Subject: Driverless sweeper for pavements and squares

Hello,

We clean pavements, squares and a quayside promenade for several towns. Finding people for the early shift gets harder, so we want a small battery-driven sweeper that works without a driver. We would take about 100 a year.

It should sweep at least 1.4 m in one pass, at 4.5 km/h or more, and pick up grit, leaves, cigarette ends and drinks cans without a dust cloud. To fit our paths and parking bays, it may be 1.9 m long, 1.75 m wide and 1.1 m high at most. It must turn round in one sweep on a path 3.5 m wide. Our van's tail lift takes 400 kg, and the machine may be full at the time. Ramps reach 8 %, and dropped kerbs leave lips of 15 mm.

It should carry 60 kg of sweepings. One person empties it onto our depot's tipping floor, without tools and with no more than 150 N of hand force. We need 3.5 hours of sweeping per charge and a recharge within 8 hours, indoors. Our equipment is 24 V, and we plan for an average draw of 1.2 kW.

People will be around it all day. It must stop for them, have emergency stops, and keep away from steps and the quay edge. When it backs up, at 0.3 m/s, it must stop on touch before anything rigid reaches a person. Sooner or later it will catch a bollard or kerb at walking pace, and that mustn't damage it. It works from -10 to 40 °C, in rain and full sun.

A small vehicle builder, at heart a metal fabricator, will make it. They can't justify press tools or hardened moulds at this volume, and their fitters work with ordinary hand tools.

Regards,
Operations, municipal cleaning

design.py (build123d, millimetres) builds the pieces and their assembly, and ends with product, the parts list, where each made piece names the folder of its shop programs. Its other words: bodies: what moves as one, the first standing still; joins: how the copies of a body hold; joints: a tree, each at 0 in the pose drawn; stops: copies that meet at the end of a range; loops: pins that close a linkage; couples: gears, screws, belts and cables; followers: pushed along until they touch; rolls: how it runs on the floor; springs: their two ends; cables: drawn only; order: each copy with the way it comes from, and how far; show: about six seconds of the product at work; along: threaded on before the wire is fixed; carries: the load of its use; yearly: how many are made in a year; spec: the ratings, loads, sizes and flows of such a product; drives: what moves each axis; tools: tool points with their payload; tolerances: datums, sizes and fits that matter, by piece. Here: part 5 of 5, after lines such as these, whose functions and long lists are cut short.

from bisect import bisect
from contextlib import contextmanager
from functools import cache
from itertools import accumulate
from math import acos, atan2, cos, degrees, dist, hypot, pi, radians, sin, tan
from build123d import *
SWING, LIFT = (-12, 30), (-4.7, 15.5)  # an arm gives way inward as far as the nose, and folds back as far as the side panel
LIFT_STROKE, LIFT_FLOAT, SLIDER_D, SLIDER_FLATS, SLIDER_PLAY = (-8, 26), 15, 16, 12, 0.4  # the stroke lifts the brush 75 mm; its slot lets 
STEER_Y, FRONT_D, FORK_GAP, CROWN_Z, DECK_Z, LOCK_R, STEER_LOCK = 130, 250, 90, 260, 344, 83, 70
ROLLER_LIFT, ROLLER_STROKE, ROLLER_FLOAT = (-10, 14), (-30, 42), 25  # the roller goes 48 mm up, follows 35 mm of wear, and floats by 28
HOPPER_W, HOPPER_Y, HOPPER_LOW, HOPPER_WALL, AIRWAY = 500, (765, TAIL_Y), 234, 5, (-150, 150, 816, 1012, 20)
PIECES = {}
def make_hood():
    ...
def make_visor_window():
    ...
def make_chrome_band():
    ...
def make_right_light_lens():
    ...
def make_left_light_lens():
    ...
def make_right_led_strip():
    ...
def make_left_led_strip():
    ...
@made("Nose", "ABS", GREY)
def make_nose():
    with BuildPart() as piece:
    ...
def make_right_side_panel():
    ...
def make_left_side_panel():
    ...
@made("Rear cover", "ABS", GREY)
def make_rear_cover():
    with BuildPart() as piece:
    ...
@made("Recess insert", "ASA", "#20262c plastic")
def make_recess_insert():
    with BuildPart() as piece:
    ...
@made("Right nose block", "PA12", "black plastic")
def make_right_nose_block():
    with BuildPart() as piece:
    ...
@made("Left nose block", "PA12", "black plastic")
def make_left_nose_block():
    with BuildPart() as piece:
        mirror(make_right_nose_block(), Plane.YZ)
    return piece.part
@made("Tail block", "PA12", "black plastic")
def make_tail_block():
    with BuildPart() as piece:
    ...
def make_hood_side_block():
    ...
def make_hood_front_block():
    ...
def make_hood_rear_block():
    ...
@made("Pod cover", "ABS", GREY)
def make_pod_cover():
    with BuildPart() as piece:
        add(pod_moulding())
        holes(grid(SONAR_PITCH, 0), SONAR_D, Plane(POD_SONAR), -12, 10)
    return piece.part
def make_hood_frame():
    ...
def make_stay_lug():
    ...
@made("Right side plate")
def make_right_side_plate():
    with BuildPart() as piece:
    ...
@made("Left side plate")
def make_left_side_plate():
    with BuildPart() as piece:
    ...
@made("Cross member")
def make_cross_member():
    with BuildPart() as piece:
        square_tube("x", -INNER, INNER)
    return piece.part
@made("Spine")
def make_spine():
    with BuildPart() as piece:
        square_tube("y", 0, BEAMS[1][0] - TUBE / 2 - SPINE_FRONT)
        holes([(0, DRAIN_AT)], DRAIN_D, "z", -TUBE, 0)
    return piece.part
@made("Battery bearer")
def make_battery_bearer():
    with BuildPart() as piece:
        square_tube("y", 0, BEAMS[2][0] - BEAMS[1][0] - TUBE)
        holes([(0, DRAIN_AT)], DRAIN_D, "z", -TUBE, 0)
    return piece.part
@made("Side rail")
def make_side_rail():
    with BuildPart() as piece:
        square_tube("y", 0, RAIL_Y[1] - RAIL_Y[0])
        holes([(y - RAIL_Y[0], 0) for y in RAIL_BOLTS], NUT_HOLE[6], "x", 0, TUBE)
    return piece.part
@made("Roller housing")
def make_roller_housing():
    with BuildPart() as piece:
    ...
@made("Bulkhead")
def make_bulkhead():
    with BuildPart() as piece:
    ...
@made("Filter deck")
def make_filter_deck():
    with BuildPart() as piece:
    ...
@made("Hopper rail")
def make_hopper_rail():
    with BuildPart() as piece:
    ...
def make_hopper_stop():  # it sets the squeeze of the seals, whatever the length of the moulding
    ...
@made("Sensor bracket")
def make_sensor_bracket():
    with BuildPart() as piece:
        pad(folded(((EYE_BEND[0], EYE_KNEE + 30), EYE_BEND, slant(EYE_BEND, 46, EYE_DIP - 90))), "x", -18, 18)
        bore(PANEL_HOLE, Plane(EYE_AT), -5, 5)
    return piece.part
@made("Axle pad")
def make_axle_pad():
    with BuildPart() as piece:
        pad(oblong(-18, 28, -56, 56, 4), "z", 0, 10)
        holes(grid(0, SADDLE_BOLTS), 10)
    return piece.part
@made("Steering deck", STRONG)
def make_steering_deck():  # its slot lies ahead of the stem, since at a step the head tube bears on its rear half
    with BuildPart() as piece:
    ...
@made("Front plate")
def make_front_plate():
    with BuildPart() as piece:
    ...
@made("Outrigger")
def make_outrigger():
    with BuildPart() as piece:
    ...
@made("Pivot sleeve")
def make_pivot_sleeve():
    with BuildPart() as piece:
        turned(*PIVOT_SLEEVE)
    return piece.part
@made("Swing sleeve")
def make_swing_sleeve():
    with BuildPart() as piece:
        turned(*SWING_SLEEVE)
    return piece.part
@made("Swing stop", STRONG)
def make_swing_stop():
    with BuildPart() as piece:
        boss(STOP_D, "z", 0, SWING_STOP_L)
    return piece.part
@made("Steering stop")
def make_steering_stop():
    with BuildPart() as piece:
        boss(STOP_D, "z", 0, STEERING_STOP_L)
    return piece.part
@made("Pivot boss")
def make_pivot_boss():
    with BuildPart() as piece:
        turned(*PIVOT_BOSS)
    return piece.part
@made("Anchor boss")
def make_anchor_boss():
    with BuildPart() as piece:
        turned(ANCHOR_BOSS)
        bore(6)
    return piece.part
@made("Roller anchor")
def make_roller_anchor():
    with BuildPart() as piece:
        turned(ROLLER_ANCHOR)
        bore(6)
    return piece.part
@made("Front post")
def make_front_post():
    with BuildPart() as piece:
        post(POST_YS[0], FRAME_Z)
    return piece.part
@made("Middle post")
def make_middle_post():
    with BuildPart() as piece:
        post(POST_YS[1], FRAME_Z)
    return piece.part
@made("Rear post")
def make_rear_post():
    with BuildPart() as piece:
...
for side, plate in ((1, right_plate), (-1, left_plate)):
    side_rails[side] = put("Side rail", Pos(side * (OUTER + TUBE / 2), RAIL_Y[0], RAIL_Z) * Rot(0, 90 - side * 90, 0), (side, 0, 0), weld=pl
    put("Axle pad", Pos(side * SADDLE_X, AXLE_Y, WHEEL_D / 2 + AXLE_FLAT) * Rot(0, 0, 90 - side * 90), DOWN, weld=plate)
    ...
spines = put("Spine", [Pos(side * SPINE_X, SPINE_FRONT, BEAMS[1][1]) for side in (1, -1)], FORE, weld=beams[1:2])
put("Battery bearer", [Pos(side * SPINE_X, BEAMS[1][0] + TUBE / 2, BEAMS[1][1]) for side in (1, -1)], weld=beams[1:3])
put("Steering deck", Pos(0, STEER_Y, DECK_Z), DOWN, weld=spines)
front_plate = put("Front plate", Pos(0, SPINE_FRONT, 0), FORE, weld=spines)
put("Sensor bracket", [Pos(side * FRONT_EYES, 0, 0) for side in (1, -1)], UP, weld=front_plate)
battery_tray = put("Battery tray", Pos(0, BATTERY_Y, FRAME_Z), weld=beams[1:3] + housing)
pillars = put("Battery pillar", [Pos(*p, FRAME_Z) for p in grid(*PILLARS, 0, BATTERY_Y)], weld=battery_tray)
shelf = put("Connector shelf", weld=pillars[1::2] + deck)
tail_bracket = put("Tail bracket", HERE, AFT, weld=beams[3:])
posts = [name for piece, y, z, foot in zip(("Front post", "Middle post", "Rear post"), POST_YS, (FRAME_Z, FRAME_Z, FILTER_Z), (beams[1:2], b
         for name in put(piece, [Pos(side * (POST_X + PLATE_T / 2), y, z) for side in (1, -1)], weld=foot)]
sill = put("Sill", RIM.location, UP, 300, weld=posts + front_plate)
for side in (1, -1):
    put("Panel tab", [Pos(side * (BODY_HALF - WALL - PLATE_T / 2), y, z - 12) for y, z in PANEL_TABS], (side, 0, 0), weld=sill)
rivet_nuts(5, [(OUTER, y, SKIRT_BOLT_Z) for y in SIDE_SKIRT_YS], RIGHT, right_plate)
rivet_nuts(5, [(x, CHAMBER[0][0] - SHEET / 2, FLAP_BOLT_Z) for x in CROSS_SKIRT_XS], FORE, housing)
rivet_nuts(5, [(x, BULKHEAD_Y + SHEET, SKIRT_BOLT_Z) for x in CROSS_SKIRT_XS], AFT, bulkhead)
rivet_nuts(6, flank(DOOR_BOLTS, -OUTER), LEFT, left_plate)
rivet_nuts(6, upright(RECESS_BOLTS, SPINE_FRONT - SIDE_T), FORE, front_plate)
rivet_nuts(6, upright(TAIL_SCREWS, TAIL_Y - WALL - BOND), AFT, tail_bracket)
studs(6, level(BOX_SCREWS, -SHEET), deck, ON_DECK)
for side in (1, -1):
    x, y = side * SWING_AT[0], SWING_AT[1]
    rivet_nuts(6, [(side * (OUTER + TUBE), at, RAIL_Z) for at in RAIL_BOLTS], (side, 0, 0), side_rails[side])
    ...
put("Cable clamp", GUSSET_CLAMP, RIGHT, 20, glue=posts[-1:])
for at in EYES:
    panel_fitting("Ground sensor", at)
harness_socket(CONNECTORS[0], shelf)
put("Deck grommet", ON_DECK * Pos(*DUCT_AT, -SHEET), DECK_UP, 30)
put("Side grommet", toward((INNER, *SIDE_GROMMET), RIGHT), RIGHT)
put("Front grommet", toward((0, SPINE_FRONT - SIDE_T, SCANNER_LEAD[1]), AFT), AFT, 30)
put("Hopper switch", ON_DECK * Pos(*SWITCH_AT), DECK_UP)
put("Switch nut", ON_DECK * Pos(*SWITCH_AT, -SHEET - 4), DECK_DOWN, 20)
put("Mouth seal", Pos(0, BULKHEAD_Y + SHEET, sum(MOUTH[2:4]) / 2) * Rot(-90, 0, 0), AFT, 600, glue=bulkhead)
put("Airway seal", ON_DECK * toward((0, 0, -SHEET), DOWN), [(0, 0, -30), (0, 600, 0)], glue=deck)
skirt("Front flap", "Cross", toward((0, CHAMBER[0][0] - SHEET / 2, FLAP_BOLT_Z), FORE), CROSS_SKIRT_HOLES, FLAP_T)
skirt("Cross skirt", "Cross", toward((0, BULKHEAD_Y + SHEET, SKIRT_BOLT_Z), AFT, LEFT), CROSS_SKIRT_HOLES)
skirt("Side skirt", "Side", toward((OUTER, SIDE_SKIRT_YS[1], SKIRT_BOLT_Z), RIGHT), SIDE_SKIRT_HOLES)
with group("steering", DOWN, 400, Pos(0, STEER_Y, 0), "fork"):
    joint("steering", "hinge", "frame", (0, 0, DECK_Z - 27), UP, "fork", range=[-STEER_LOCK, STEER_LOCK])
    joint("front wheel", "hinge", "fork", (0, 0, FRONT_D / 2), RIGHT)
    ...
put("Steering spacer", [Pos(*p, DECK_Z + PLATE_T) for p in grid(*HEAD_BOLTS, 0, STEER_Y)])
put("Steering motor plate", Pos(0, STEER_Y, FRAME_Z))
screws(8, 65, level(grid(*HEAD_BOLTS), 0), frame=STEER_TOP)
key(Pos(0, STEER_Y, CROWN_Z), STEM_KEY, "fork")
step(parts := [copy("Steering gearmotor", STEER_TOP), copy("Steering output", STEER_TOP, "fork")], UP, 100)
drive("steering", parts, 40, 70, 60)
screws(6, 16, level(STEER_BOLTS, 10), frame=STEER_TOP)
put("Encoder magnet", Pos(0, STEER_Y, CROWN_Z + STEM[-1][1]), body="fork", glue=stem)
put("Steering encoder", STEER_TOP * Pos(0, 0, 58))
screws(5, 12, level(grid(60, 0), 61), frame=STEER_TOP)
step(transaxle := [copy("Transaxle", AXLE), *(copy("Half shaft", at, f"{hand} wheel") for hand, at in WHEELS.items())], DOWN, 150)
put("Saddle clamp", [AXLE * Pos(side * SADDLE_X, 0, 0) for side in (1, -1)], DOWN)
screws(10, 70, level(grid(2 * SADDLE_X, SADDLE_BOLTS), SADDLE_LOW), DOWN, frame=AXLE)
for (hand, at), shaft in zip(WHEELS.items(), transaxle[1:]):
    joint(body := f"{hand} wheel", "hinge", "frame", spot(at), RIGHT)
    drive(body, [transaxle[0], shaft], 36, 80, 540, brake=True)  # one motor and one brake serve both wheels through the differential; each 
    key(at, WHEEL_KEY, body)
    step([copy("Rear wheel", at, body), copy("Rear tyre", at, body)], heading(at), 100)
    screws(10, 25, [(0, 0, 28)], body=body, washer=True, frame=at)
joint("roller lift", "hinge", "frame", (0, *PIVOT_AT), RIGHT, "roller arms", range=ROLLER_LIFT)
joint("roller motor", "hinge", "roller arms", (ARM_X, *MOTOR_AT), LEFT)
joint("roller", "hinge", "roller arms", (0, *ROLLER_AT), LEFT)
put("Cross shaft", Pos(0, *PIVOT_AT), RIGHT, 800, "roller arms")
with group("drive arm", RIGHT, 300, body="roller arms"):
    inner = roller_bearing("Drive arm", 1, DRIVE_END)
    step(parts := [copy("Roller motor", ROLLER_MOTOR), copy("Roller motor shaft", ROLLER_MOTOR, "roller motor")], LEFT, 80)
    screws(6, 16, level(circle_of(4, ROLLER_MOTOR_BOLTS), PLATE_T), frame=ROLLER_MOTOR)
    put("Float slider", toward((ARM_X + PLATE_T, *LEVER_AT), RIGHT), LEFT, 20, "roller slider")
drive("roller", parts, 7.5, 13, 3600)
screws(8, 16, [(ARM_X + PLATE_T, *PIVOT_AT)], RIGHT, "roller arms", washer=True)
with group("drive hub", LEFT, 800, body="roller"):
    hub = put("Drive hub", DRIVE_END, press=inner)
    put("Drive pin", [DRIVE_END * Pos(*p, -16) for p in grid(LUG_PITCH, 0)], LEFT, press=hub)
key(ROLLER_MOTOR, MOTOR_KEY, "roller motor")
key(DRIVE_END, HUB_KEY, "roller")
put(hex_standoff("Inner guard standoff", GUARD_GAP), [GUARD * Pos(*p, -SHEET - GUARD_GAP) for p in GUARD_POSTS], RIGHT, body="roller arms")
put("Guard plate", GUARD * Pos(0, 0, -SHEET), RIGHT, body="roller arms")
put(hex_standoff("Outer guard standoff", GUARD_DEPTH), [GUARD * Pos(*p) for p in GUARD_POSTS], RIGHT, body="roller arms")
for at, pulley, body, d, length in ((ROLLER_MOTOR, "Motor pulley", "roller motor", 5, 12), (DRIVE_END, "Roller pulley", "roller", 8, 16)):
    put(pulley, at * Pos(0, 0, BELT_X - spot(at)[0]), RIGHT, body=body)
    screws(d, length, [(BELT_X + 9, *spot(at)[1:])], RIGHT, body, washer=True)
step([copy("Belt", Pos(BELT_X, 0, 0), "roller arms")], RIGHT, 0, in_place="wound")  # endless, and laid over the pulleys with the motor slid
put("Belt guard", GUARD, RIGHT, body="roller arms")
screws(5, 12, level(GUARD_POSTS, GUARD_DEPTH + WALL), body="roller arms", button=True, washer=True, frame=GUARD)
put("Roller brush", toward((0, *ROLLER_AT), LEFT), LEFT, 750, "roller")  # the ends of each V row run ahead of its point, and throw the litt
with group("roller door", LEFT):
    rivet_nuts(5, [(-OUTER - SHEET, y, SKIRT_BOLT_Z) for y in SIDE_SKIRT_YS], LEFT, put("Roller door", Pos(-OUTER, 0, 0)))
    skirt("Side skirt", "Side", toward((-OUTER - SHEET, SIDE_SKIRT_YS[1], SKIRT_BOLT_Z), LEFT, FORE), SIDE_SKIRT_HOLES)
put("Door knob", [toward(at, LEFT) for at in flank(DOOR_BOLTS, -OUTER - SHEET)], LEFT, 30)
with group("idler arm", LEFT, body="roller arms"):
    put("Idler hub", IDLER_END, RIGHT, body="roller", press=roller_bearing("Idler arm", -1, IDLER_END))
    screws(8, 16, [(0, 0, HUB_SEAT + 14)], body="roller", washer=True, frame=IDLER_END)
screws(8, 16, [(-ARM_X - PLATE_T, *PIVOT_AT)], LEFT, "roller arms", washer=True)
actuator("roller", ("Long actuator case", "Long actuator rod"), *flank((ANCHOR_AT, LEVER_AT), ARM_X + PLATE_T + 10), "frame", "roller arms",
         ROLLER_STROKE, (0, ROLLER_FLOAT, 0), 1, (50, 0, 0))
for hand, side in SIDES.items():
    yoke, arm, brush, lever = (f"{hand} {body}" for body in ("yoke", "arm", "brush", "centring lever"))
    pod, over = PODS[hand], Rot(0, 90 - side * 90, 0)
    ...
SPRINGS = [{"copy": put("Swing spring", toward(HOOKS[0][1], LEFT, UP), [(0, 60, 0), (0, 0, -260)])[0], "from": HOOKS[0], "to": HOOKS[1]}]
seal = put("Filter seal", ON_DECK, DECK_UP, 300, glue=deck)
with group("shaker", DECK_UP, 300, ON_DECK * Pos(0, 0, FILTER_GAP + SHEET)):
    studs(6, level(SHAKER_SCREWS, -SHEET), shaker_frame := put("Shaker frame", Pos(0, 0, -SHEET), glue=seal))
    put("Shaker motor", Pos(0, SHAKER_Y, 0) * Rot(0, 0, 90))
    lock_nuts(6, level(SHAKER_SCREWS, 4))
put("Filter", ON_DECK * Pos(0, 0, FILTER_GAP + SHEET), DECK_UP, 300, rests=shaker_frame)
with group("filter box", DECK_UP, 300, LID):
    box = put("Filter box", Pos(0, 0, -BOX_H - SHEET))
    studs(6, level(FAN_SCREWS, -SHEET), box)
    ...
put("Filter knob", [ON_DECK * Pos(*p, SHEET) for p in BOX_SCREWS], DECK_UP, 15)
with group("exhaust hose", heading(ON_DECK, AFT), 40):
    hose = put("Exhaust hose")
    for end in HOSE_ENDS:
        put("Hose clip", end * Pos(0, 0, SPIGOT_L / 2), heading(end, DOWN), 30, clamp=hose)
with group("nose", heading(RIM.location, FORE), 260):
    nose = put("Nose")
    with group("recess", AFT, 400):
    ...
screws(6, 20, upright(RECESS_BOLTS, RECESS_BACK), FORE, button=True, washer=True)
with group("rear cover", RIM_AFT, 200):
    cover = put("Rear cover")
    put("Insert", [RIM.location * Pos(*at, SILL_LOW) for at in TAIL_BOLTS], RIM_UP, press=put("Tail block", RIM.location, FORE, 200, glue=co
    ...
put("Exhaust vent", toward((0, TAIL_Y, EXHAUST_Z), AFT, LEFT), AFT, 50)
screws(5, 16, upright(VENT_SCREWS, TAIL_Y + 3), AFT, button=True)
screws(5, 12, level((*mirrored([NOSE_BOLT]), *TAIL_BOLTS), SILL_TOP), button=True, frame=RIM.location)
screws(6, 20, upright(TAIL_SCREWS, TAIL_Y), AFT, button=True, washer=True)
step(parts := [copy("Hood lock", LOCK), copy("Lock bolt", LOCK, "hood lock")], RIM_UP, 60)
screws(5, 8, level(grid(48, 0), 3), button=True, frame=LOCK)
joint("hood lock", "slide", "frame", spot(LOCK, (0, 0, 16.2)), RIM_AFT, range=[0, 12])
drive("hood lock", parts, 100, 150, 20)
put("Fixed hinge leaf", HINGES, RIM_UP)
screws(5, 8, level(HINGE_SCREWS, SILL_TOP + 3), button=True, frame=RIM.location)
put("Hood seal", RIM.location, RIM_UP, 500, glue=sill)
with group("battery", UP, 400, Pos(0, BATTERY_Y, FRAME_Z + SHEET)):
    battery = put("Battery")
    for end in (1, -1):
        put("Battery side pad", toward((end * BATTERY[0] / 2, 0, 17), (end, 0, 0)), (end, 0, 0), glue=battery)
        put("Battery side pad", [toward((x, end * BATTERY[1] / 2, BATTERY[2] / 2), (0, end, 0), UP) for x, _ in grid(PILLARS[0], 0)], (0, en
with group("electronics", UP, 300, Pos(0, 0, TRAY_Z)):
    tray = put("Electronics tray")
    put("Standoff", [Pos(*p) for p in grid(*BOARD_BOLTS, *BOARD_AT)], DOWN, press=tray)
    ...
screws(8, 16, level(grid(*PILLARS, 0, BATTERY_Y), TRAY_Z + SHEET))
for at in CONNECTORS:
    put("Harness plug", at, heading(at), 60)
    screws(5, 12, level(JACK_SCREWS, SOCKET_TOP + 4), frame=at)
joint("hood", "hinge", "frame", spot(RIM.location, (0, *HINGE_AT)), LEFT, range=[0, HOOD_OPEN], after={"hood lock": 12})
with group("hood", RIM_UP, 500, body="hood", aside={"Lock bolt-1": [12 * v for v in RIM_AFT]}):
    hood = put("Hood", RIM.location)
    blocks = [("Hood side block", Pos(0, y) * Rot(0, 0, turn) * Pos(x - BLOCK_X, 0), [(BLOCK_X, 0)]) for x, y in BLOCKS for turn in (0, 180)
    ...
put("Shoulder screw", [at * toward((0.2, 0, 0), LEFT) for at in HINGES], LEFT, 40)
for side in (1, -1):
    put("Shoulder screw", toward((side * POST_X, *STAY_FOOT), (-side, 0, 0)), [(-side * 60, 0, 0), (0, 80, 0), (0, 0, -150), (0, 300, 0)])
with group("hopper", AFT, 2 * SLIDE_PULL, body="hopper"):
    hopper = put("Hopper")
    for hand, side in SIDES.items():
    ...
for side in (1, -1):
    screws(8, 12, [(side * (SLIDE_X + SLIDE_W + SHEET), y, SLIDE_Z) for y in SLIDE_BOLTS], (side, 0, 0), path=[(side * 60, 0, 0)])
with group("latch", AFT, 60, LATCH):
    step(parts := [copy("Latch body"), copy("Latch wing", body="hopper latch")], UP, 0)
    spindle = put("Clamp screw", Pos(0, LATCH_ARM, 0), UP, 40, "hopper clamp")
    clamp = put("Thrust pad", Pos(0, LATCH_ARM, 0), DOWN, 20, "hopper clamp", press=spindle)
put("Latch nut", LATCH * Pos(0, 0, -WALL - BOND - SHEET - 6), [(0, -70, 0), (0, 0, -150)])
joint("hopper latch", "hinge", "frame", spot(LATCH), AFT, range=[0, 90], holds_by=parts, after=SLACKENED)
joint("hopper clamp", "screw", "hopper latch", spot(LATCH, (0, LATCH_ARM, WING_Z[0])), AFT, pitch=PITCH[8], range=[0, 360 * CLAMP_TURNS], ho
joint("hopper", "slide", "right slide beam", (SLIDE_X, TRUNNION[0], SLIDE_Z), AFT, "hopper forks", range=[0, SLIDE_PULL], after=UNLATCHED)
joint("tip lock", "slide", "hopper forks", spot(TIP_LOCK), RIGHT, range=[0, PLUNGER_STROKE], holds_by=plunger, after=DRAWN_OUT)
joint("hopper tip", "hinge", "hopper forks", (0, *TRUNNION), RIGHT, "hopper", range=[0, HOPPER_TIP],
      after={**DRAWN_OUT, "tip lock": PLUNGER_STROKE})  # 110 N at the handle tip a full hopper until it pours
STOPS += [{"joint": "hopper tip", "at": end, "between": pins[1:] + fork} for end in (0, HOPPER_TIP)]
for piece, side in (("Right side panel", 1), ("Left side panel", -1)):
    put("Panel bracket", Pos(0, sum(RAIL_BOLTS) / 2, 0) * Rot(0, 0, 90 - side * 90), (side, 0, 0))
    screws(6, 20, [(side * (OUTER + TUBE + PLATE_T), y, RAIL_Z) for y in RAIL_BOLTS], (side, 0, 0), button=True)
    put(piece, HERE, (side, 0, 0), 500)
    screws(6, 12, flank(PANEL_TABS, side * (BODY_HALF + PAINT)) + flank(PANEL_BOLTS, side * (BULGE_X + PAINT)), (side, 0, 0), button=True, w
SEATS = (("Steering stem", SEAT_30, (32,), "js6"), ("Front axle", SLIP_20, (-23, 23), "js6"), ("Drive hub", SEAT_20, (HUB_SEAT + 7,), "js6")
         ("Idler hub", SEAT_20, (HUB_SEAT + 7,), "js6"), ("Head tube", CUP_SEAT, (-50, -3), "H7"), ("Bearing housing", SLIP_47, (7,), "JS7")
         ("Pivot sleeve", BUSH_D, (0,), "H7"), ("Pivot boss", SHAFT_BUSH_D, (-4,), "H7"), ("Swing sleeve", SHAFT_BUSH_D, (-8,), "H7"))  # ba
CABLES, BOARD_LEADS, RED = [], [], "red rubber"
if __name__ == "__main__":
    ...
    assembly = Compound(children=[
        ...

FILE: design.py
        *[at * make_button_screw(5, 8) for at in AT["Button screw M5x8, nylon patch"]],  # Button screw M5x8, nylon patch
        *[at * make_fixed_hinge_leaf() for at in AT["Fixed hinge leaf"]],  # Fixed hinge leaf
        *[at * make_hood_seal() for at in AT["Hood seal"]],  # Hood seal
        *[at * make_rim_seal() for at in AT["Rim seal"]],  # Rim seal
        *[at * make_hood_side_block() for at in AT["Hood side block"]],  # Hood side block
        *[at * make_hood_front_block() for at in AT["Hood front block"]],  # Hood front block
        *[at * make_hood_rear_block() for at in AT["Hood rear block"]],  # Hood rear block
        *[at * make_gas_spring_tube() for at in AT["Gas spring tube"]],  # Gas spring tube
        *[at * make_gas_spring_rod() for at in AT["Gas spring rod"]],  # Gas spring rod
        *[at * make_hood_frame() for at in AT["Hood frame"]],  # Hood frame
        *[at * make_stay_lug() for at in AT["Stay lug"]],  # Stay lug
        *[at * make_hood_hinge_leaf() for at in AT["Hood hinge leaf"]],  # Hood hinge leaf
        *[at * make_filter() for at in AT["Filter"]],  # Filter
        *[at * make_shaker_frame() for at in AT["Shaker frame"]],  # Shaker frame
        *[at * make_filter_knob() for at in AT["Filter knob"]],  # Filter knob
        *[at * make_exhaust_hose() for at in AT["Exhaust hose"]],  # Exhaust hose
        *[at * make_hose_clip() for at in AT["Hose clip"]],  # Hose clip
        *[at * make_exhaust_vent() for at in AT["Exhaust vent"]],  # Exhaust vent
        *[at * make_filter_box() for at in AT["Filter box"]],  # Filter box
        *[at * make_filter_seal() for at in AT["Filter seal"]],  # Filter seal
        *[at * make_cable_clamp() for at in AT["Cable clamp"]],  # Cable clamp
        *[at * make_fan_housing() for at in AT["Fan housing"]],  # Fan housing
        *[at * make_fan_impeller() for at in AT["Fan impeller"]],  # Fan impeller
        *[at * make_shaker_motor() for at in AT["Shaker motor"]],  # Shaker motor
        *[at * make_lock_nut(6) for at in AT["Lock nut M6"]],  # Lock nut M6
        *[at * make_battery() for at in AT["Battery"]],  # Battery
        *[at * make_battery_side_pad() for at in AT["Battery side pad"]],  # Battery side pad
        *[at * make_electronics_tray() for at in AT["Electronics tray"]],  # Electronics tray
        *[at * make_standoff() for at in AT["Standoff"]],  # Standoff
        *[at * make_stud(5) for at in AT["Stud M5"]],  # Stud M5
        *[at * make_battery_pad() for at in AT["Battery pad"]],  # Battery pad
        *[at * make_control_board() for at in AT["Control board"]],  # Control board
        *[at * make_board_cover() for at in AT["Board cover"]],  # Board cover
        *[at * make_board_grommet() for at in AT["Board grommet"]],  # Board grommet
        *[at * make_screw(3, 6) for at in AT["Screw M3x6"]],  # Screw M3x6
        *[at * make_main_fuse() for at in AT["Main fuse"]],  # Main fuse
        *[at * make_contactor() for at in AT["Contactor"]],  # Contactor
        *[at * make_precharge_unit() for at in AT["Precharge unit"]],  # Precharge unit
        *[at * make_fuse_block() for at in AT["Fuse block"]],  # Fuse block
        *[at * make_traction_controller() for at in AT["Traction controller"]],  # Traction controller
        *[at * make_motor_driver() for at in AT["Motor driver"]],  # Motor driver
        *[at * make_converter() for at in AT["Converter"]],  # Converter
        *[at * make_safety_relay() for at in AT["Safety relay"]],  # Safety relay
        *[at * make_computer() for at in AT["Computer"]],  # Computer
        *[at * make_camera_mast() for at in AT["Camera mast"]],  # Camera mast
        *[at * make_lock_nut(5) for at in AT["Lock nut M5"]],  # Lock nut M5
        *[at * make_connector_shelf() for at in AT["Connector shelf"]],  # Connector shelf
        *[at * make_harness_socket() for at in AT["Harness socket"]],  # Harness socket
        *[at * make_harness_plug() for at in AT["Harness plug"]],  # Harness plug
        *[at * make_camera() for at in AT["Camera"]],  # Camera
        *[at * make_hood() for at in AT["Hood"]],  # Hood
        *[at * make_chrome_band() for at in AT["Chrome band"]],  # Chrome band
        *[at * make_visor_window() for at in AT["Visor window"]],  # Visor window
        *[at * make_right_light_lens() for at in AT["Right light lens"]],  # Right light lens
        *[at * make_right_led_strip() for at in AT["Right LED strip"]],  # Right LED strip
        *[at * make_left_light_lens() for at in AT["Left light lens"]],  # Left light lens
        *[at * make_left_led_strip() for at in AT["Left LED strip"]],  # Left LED strip
        *[at * make_stop_button() for at in AT["Stop button"]],  # Stop button
        *[at * make_stop_button_head() for at in AT["Stop button head"]],  # Stop button head
        *[at * make_beacon() for at in AT["Beacon"]],  # Beacon
        *[at * make_antenna() for at in AT["Antenna"]],  # Antenna
        *[at * make_satellite_antenna() for at in AT["Satellite antenna"]],  # Satellite antenna
        *[at * make_panel_bracket() for at in AT["Panel bracket"]],  # Panel bracket
        *[at * make_right_side_panel() for at in AT["Right side panel"]],  # Right side panel
        *[at * make_button_screw(6, 12) for at in AT["Button screw M6x12, nylon patch"]],  # Button screw M6x12, nylon patch
        *[at * make_left_side_panel() for at in AT["Left side panel"]],  # Left side panel
        *[at * make_hopper() for at in AT["Hopper"]],  # Hopper
        *[at * make_trunnion_plate() for at in AT["Trunnion plate"]],  # Trunnion plate
        *[at * make_trunnion_pin() for at in AT["Trunnion pin"]],  # Trunnion pin
        *[at * make_hopper_handle() for at in AT["Hopper handle"]],  # Hopper handle
        *[at * make_latch_body() for at in AT["Latch body"]],  # Latch body
        *[at * make_latch_nut() for at in AT["Latch nut"]],  # Latch nut
        *[at * make_latch_wing() for at in AT["Latch wing"]],  # Latch wing
        *[at * make_clamp_screw() for at in AT["Clamp screw"]],  # Clamp screw
        *[at * make_thrust_pad() for at in AT["Thrust pad"]],  # Thrust pad
        *[at * make_hopper_stop() for at in AT["Hopper stop"]],  # Hopper stop
        *[at * make_trunnion_collar() for at in AT["Trunnion collar"]],  # Trunnion collar
        *[at * make_plunger_body() for at in AT["Plunger body"]],  # Plunger body
        *[at * make_plunger_pin() for at in AT["Plunger pin"]],  # Plunger pin
    ])

product = {
    "name": "Autonomous outdoor street sweeper robot",
    "yearly": 100,
    "pieces": PIECES,
    "bodies": BODIES,
    "joins": JOINS,

    "joints": JOINTS,
    "loops": LOOPS,
    "stops": STOPS,
    "followers": FOLLOWERS,
    "springs": SPRINGS,
    "drives": DRIVES,
    "couples": [{"follows": "roller motor", "drive": "roller", "between": ["Motor pulley-1", "Roller pulley-1"], "belt": "Belt-1"}],
    "rolls": {"along": FORE, "wheels": [["right wheel", "Rear tyre-1"], ["left wheel", "Rear tyre-2"], ["front wheel", "Front tyre-1"]]},
    "tools": [{"on": "Hopper-1", "at": [0, sum(HOPPER_Y) / 2, HOPPER_LOW + HOPPER_WALL], "payload_kg": 60}],
    "carries": [{"on": ["Hopper-1"], "newtons": 600}],
    # Supply rails
    #   25.6 V, 150 A: battery, main fuse, contactor, fuse block (25 mm2), whose power bus feeds all drivers, the fan and the control board.
    #       The precharge unit lies across the contactor. Only the safety relay's first output closes it; it fills the drivers' capacitors with 2.6 A,
    #       then passes that output on to the coil and opens, after 1 s at the latest. A stop opens both ways to the power bus.
    #   25.6 V, 10 A: key fuse, key switch, logic bus of the fuse block; it feeds the converter, and the safety relay with the precharge unit and the contactor's coil.
    #   12 V, 10 A: converter; it feeds the computer, and through it scanner, camera, steering encoder, ground and ultrasonic sensors.
    #   5 V, 0.5 A: regulator on the control board, for its controller, CAN and the actuators' potentiometers.
    #   29 V, 25 A (4 mm2): charging socket, charge fuse, charge port of the battery's BMS; the socket's pilot inhibits the traction controller.
    # Drivers and inputs; but for the single leads of 25 and 10 mm2, each cable has all the cores of its load and ends in a keyed plug.
    # All that leave the electronics tray, but for the fan's two, are parted at one of the two harness connectors.
    #   transaxle motor (90 A peak, 10 mm2), its brake and encoder: traction controller, 90 A; four cables through the deck grommet.
    #       The brake's hand release opens the circuit of its coil, and the controller then refuses to drive
    #   roller motor (45 A peak, 4 mm2): motor driver 1; steering motor (9 A): driver 2; right and left brush (10 A): drivers 3 and 4; Hall cores in each
    #   three actuators (2 A each), with potentiometers: bridges of the control board
    #   light strips, beacon, shaker, hood lock: switches of the control board; hood and hopper switch: its inputs
    #   fan (7.5 A): its own driver, fed from the fuse block; the CAN bus ends there, and stops it for shaking and on wet ground
    #   scanner, camera, two antennas, steering encoder, three ground and eight ultrasonic sensors: computer, which commands all drivers by CAN
    #   two stop buttons in series, two arm switches, safety edge, the scanner's guard field, the computer's watchdog: safety relay. It drops contactor and precharge unit,
    #       whose mirror contacts it reads, and as its second channel the enables of the traction controller and the four drivers; the drives stop and the transaxle's brake closes
    "cables": CABLES,
    "tolerances": {name: {"general": "ISO 2768-mK", "features": [{"at": [-d / 2, 0, z], "size": fit, "ra": 0.8} for z in zs]} for name, d, zs, fit in SEATS},
    "order": ORDER,
    "show": [
        {"light": True, "seconds": 0.5},
        {"move": {"right actuator": LIFT_STROKE[1], "left actuator": LIFT_STROKE[1], "roller actuator": ROLLER_STROKE[1], "right float": 0, "left float": 0, "roller float": 0},
         "seconds": 1},
        {"move": {"steering": STEER_LOCK}, "seconds": 0.7},
        {"move": {"steering": 0, "right actuator": 0, "left actuator": 0, "roller actuator": 0}, "seconds": 1},
        {"move": {"right actuator": -7, "left actuator": -7, "roller actuator": -12, "right float": 7, "left float": 7, "roller float": 12}, "seconds": 0.3},
        *({"move": {"roll": 700 * k, "right brush": 1080 * k, "left brush": 1080 * k, "roller": 3600 * k, "fan": 7200 * k, "right swing": swing, "left swing": swing},
           "seconds": 1.5, "steady": True} for k, swing in ((1, SWING[1]), (2, 0)))],
    # The hood sheds rain; the body is open below, and only the way of the dusty air is sealed.
    "spec": {"grams": 275000, "size": [1550, None, 970], "volts": 24, "watts": 1200, "run_hours": 3.5, "use": "vehicle, outdoor"},
}
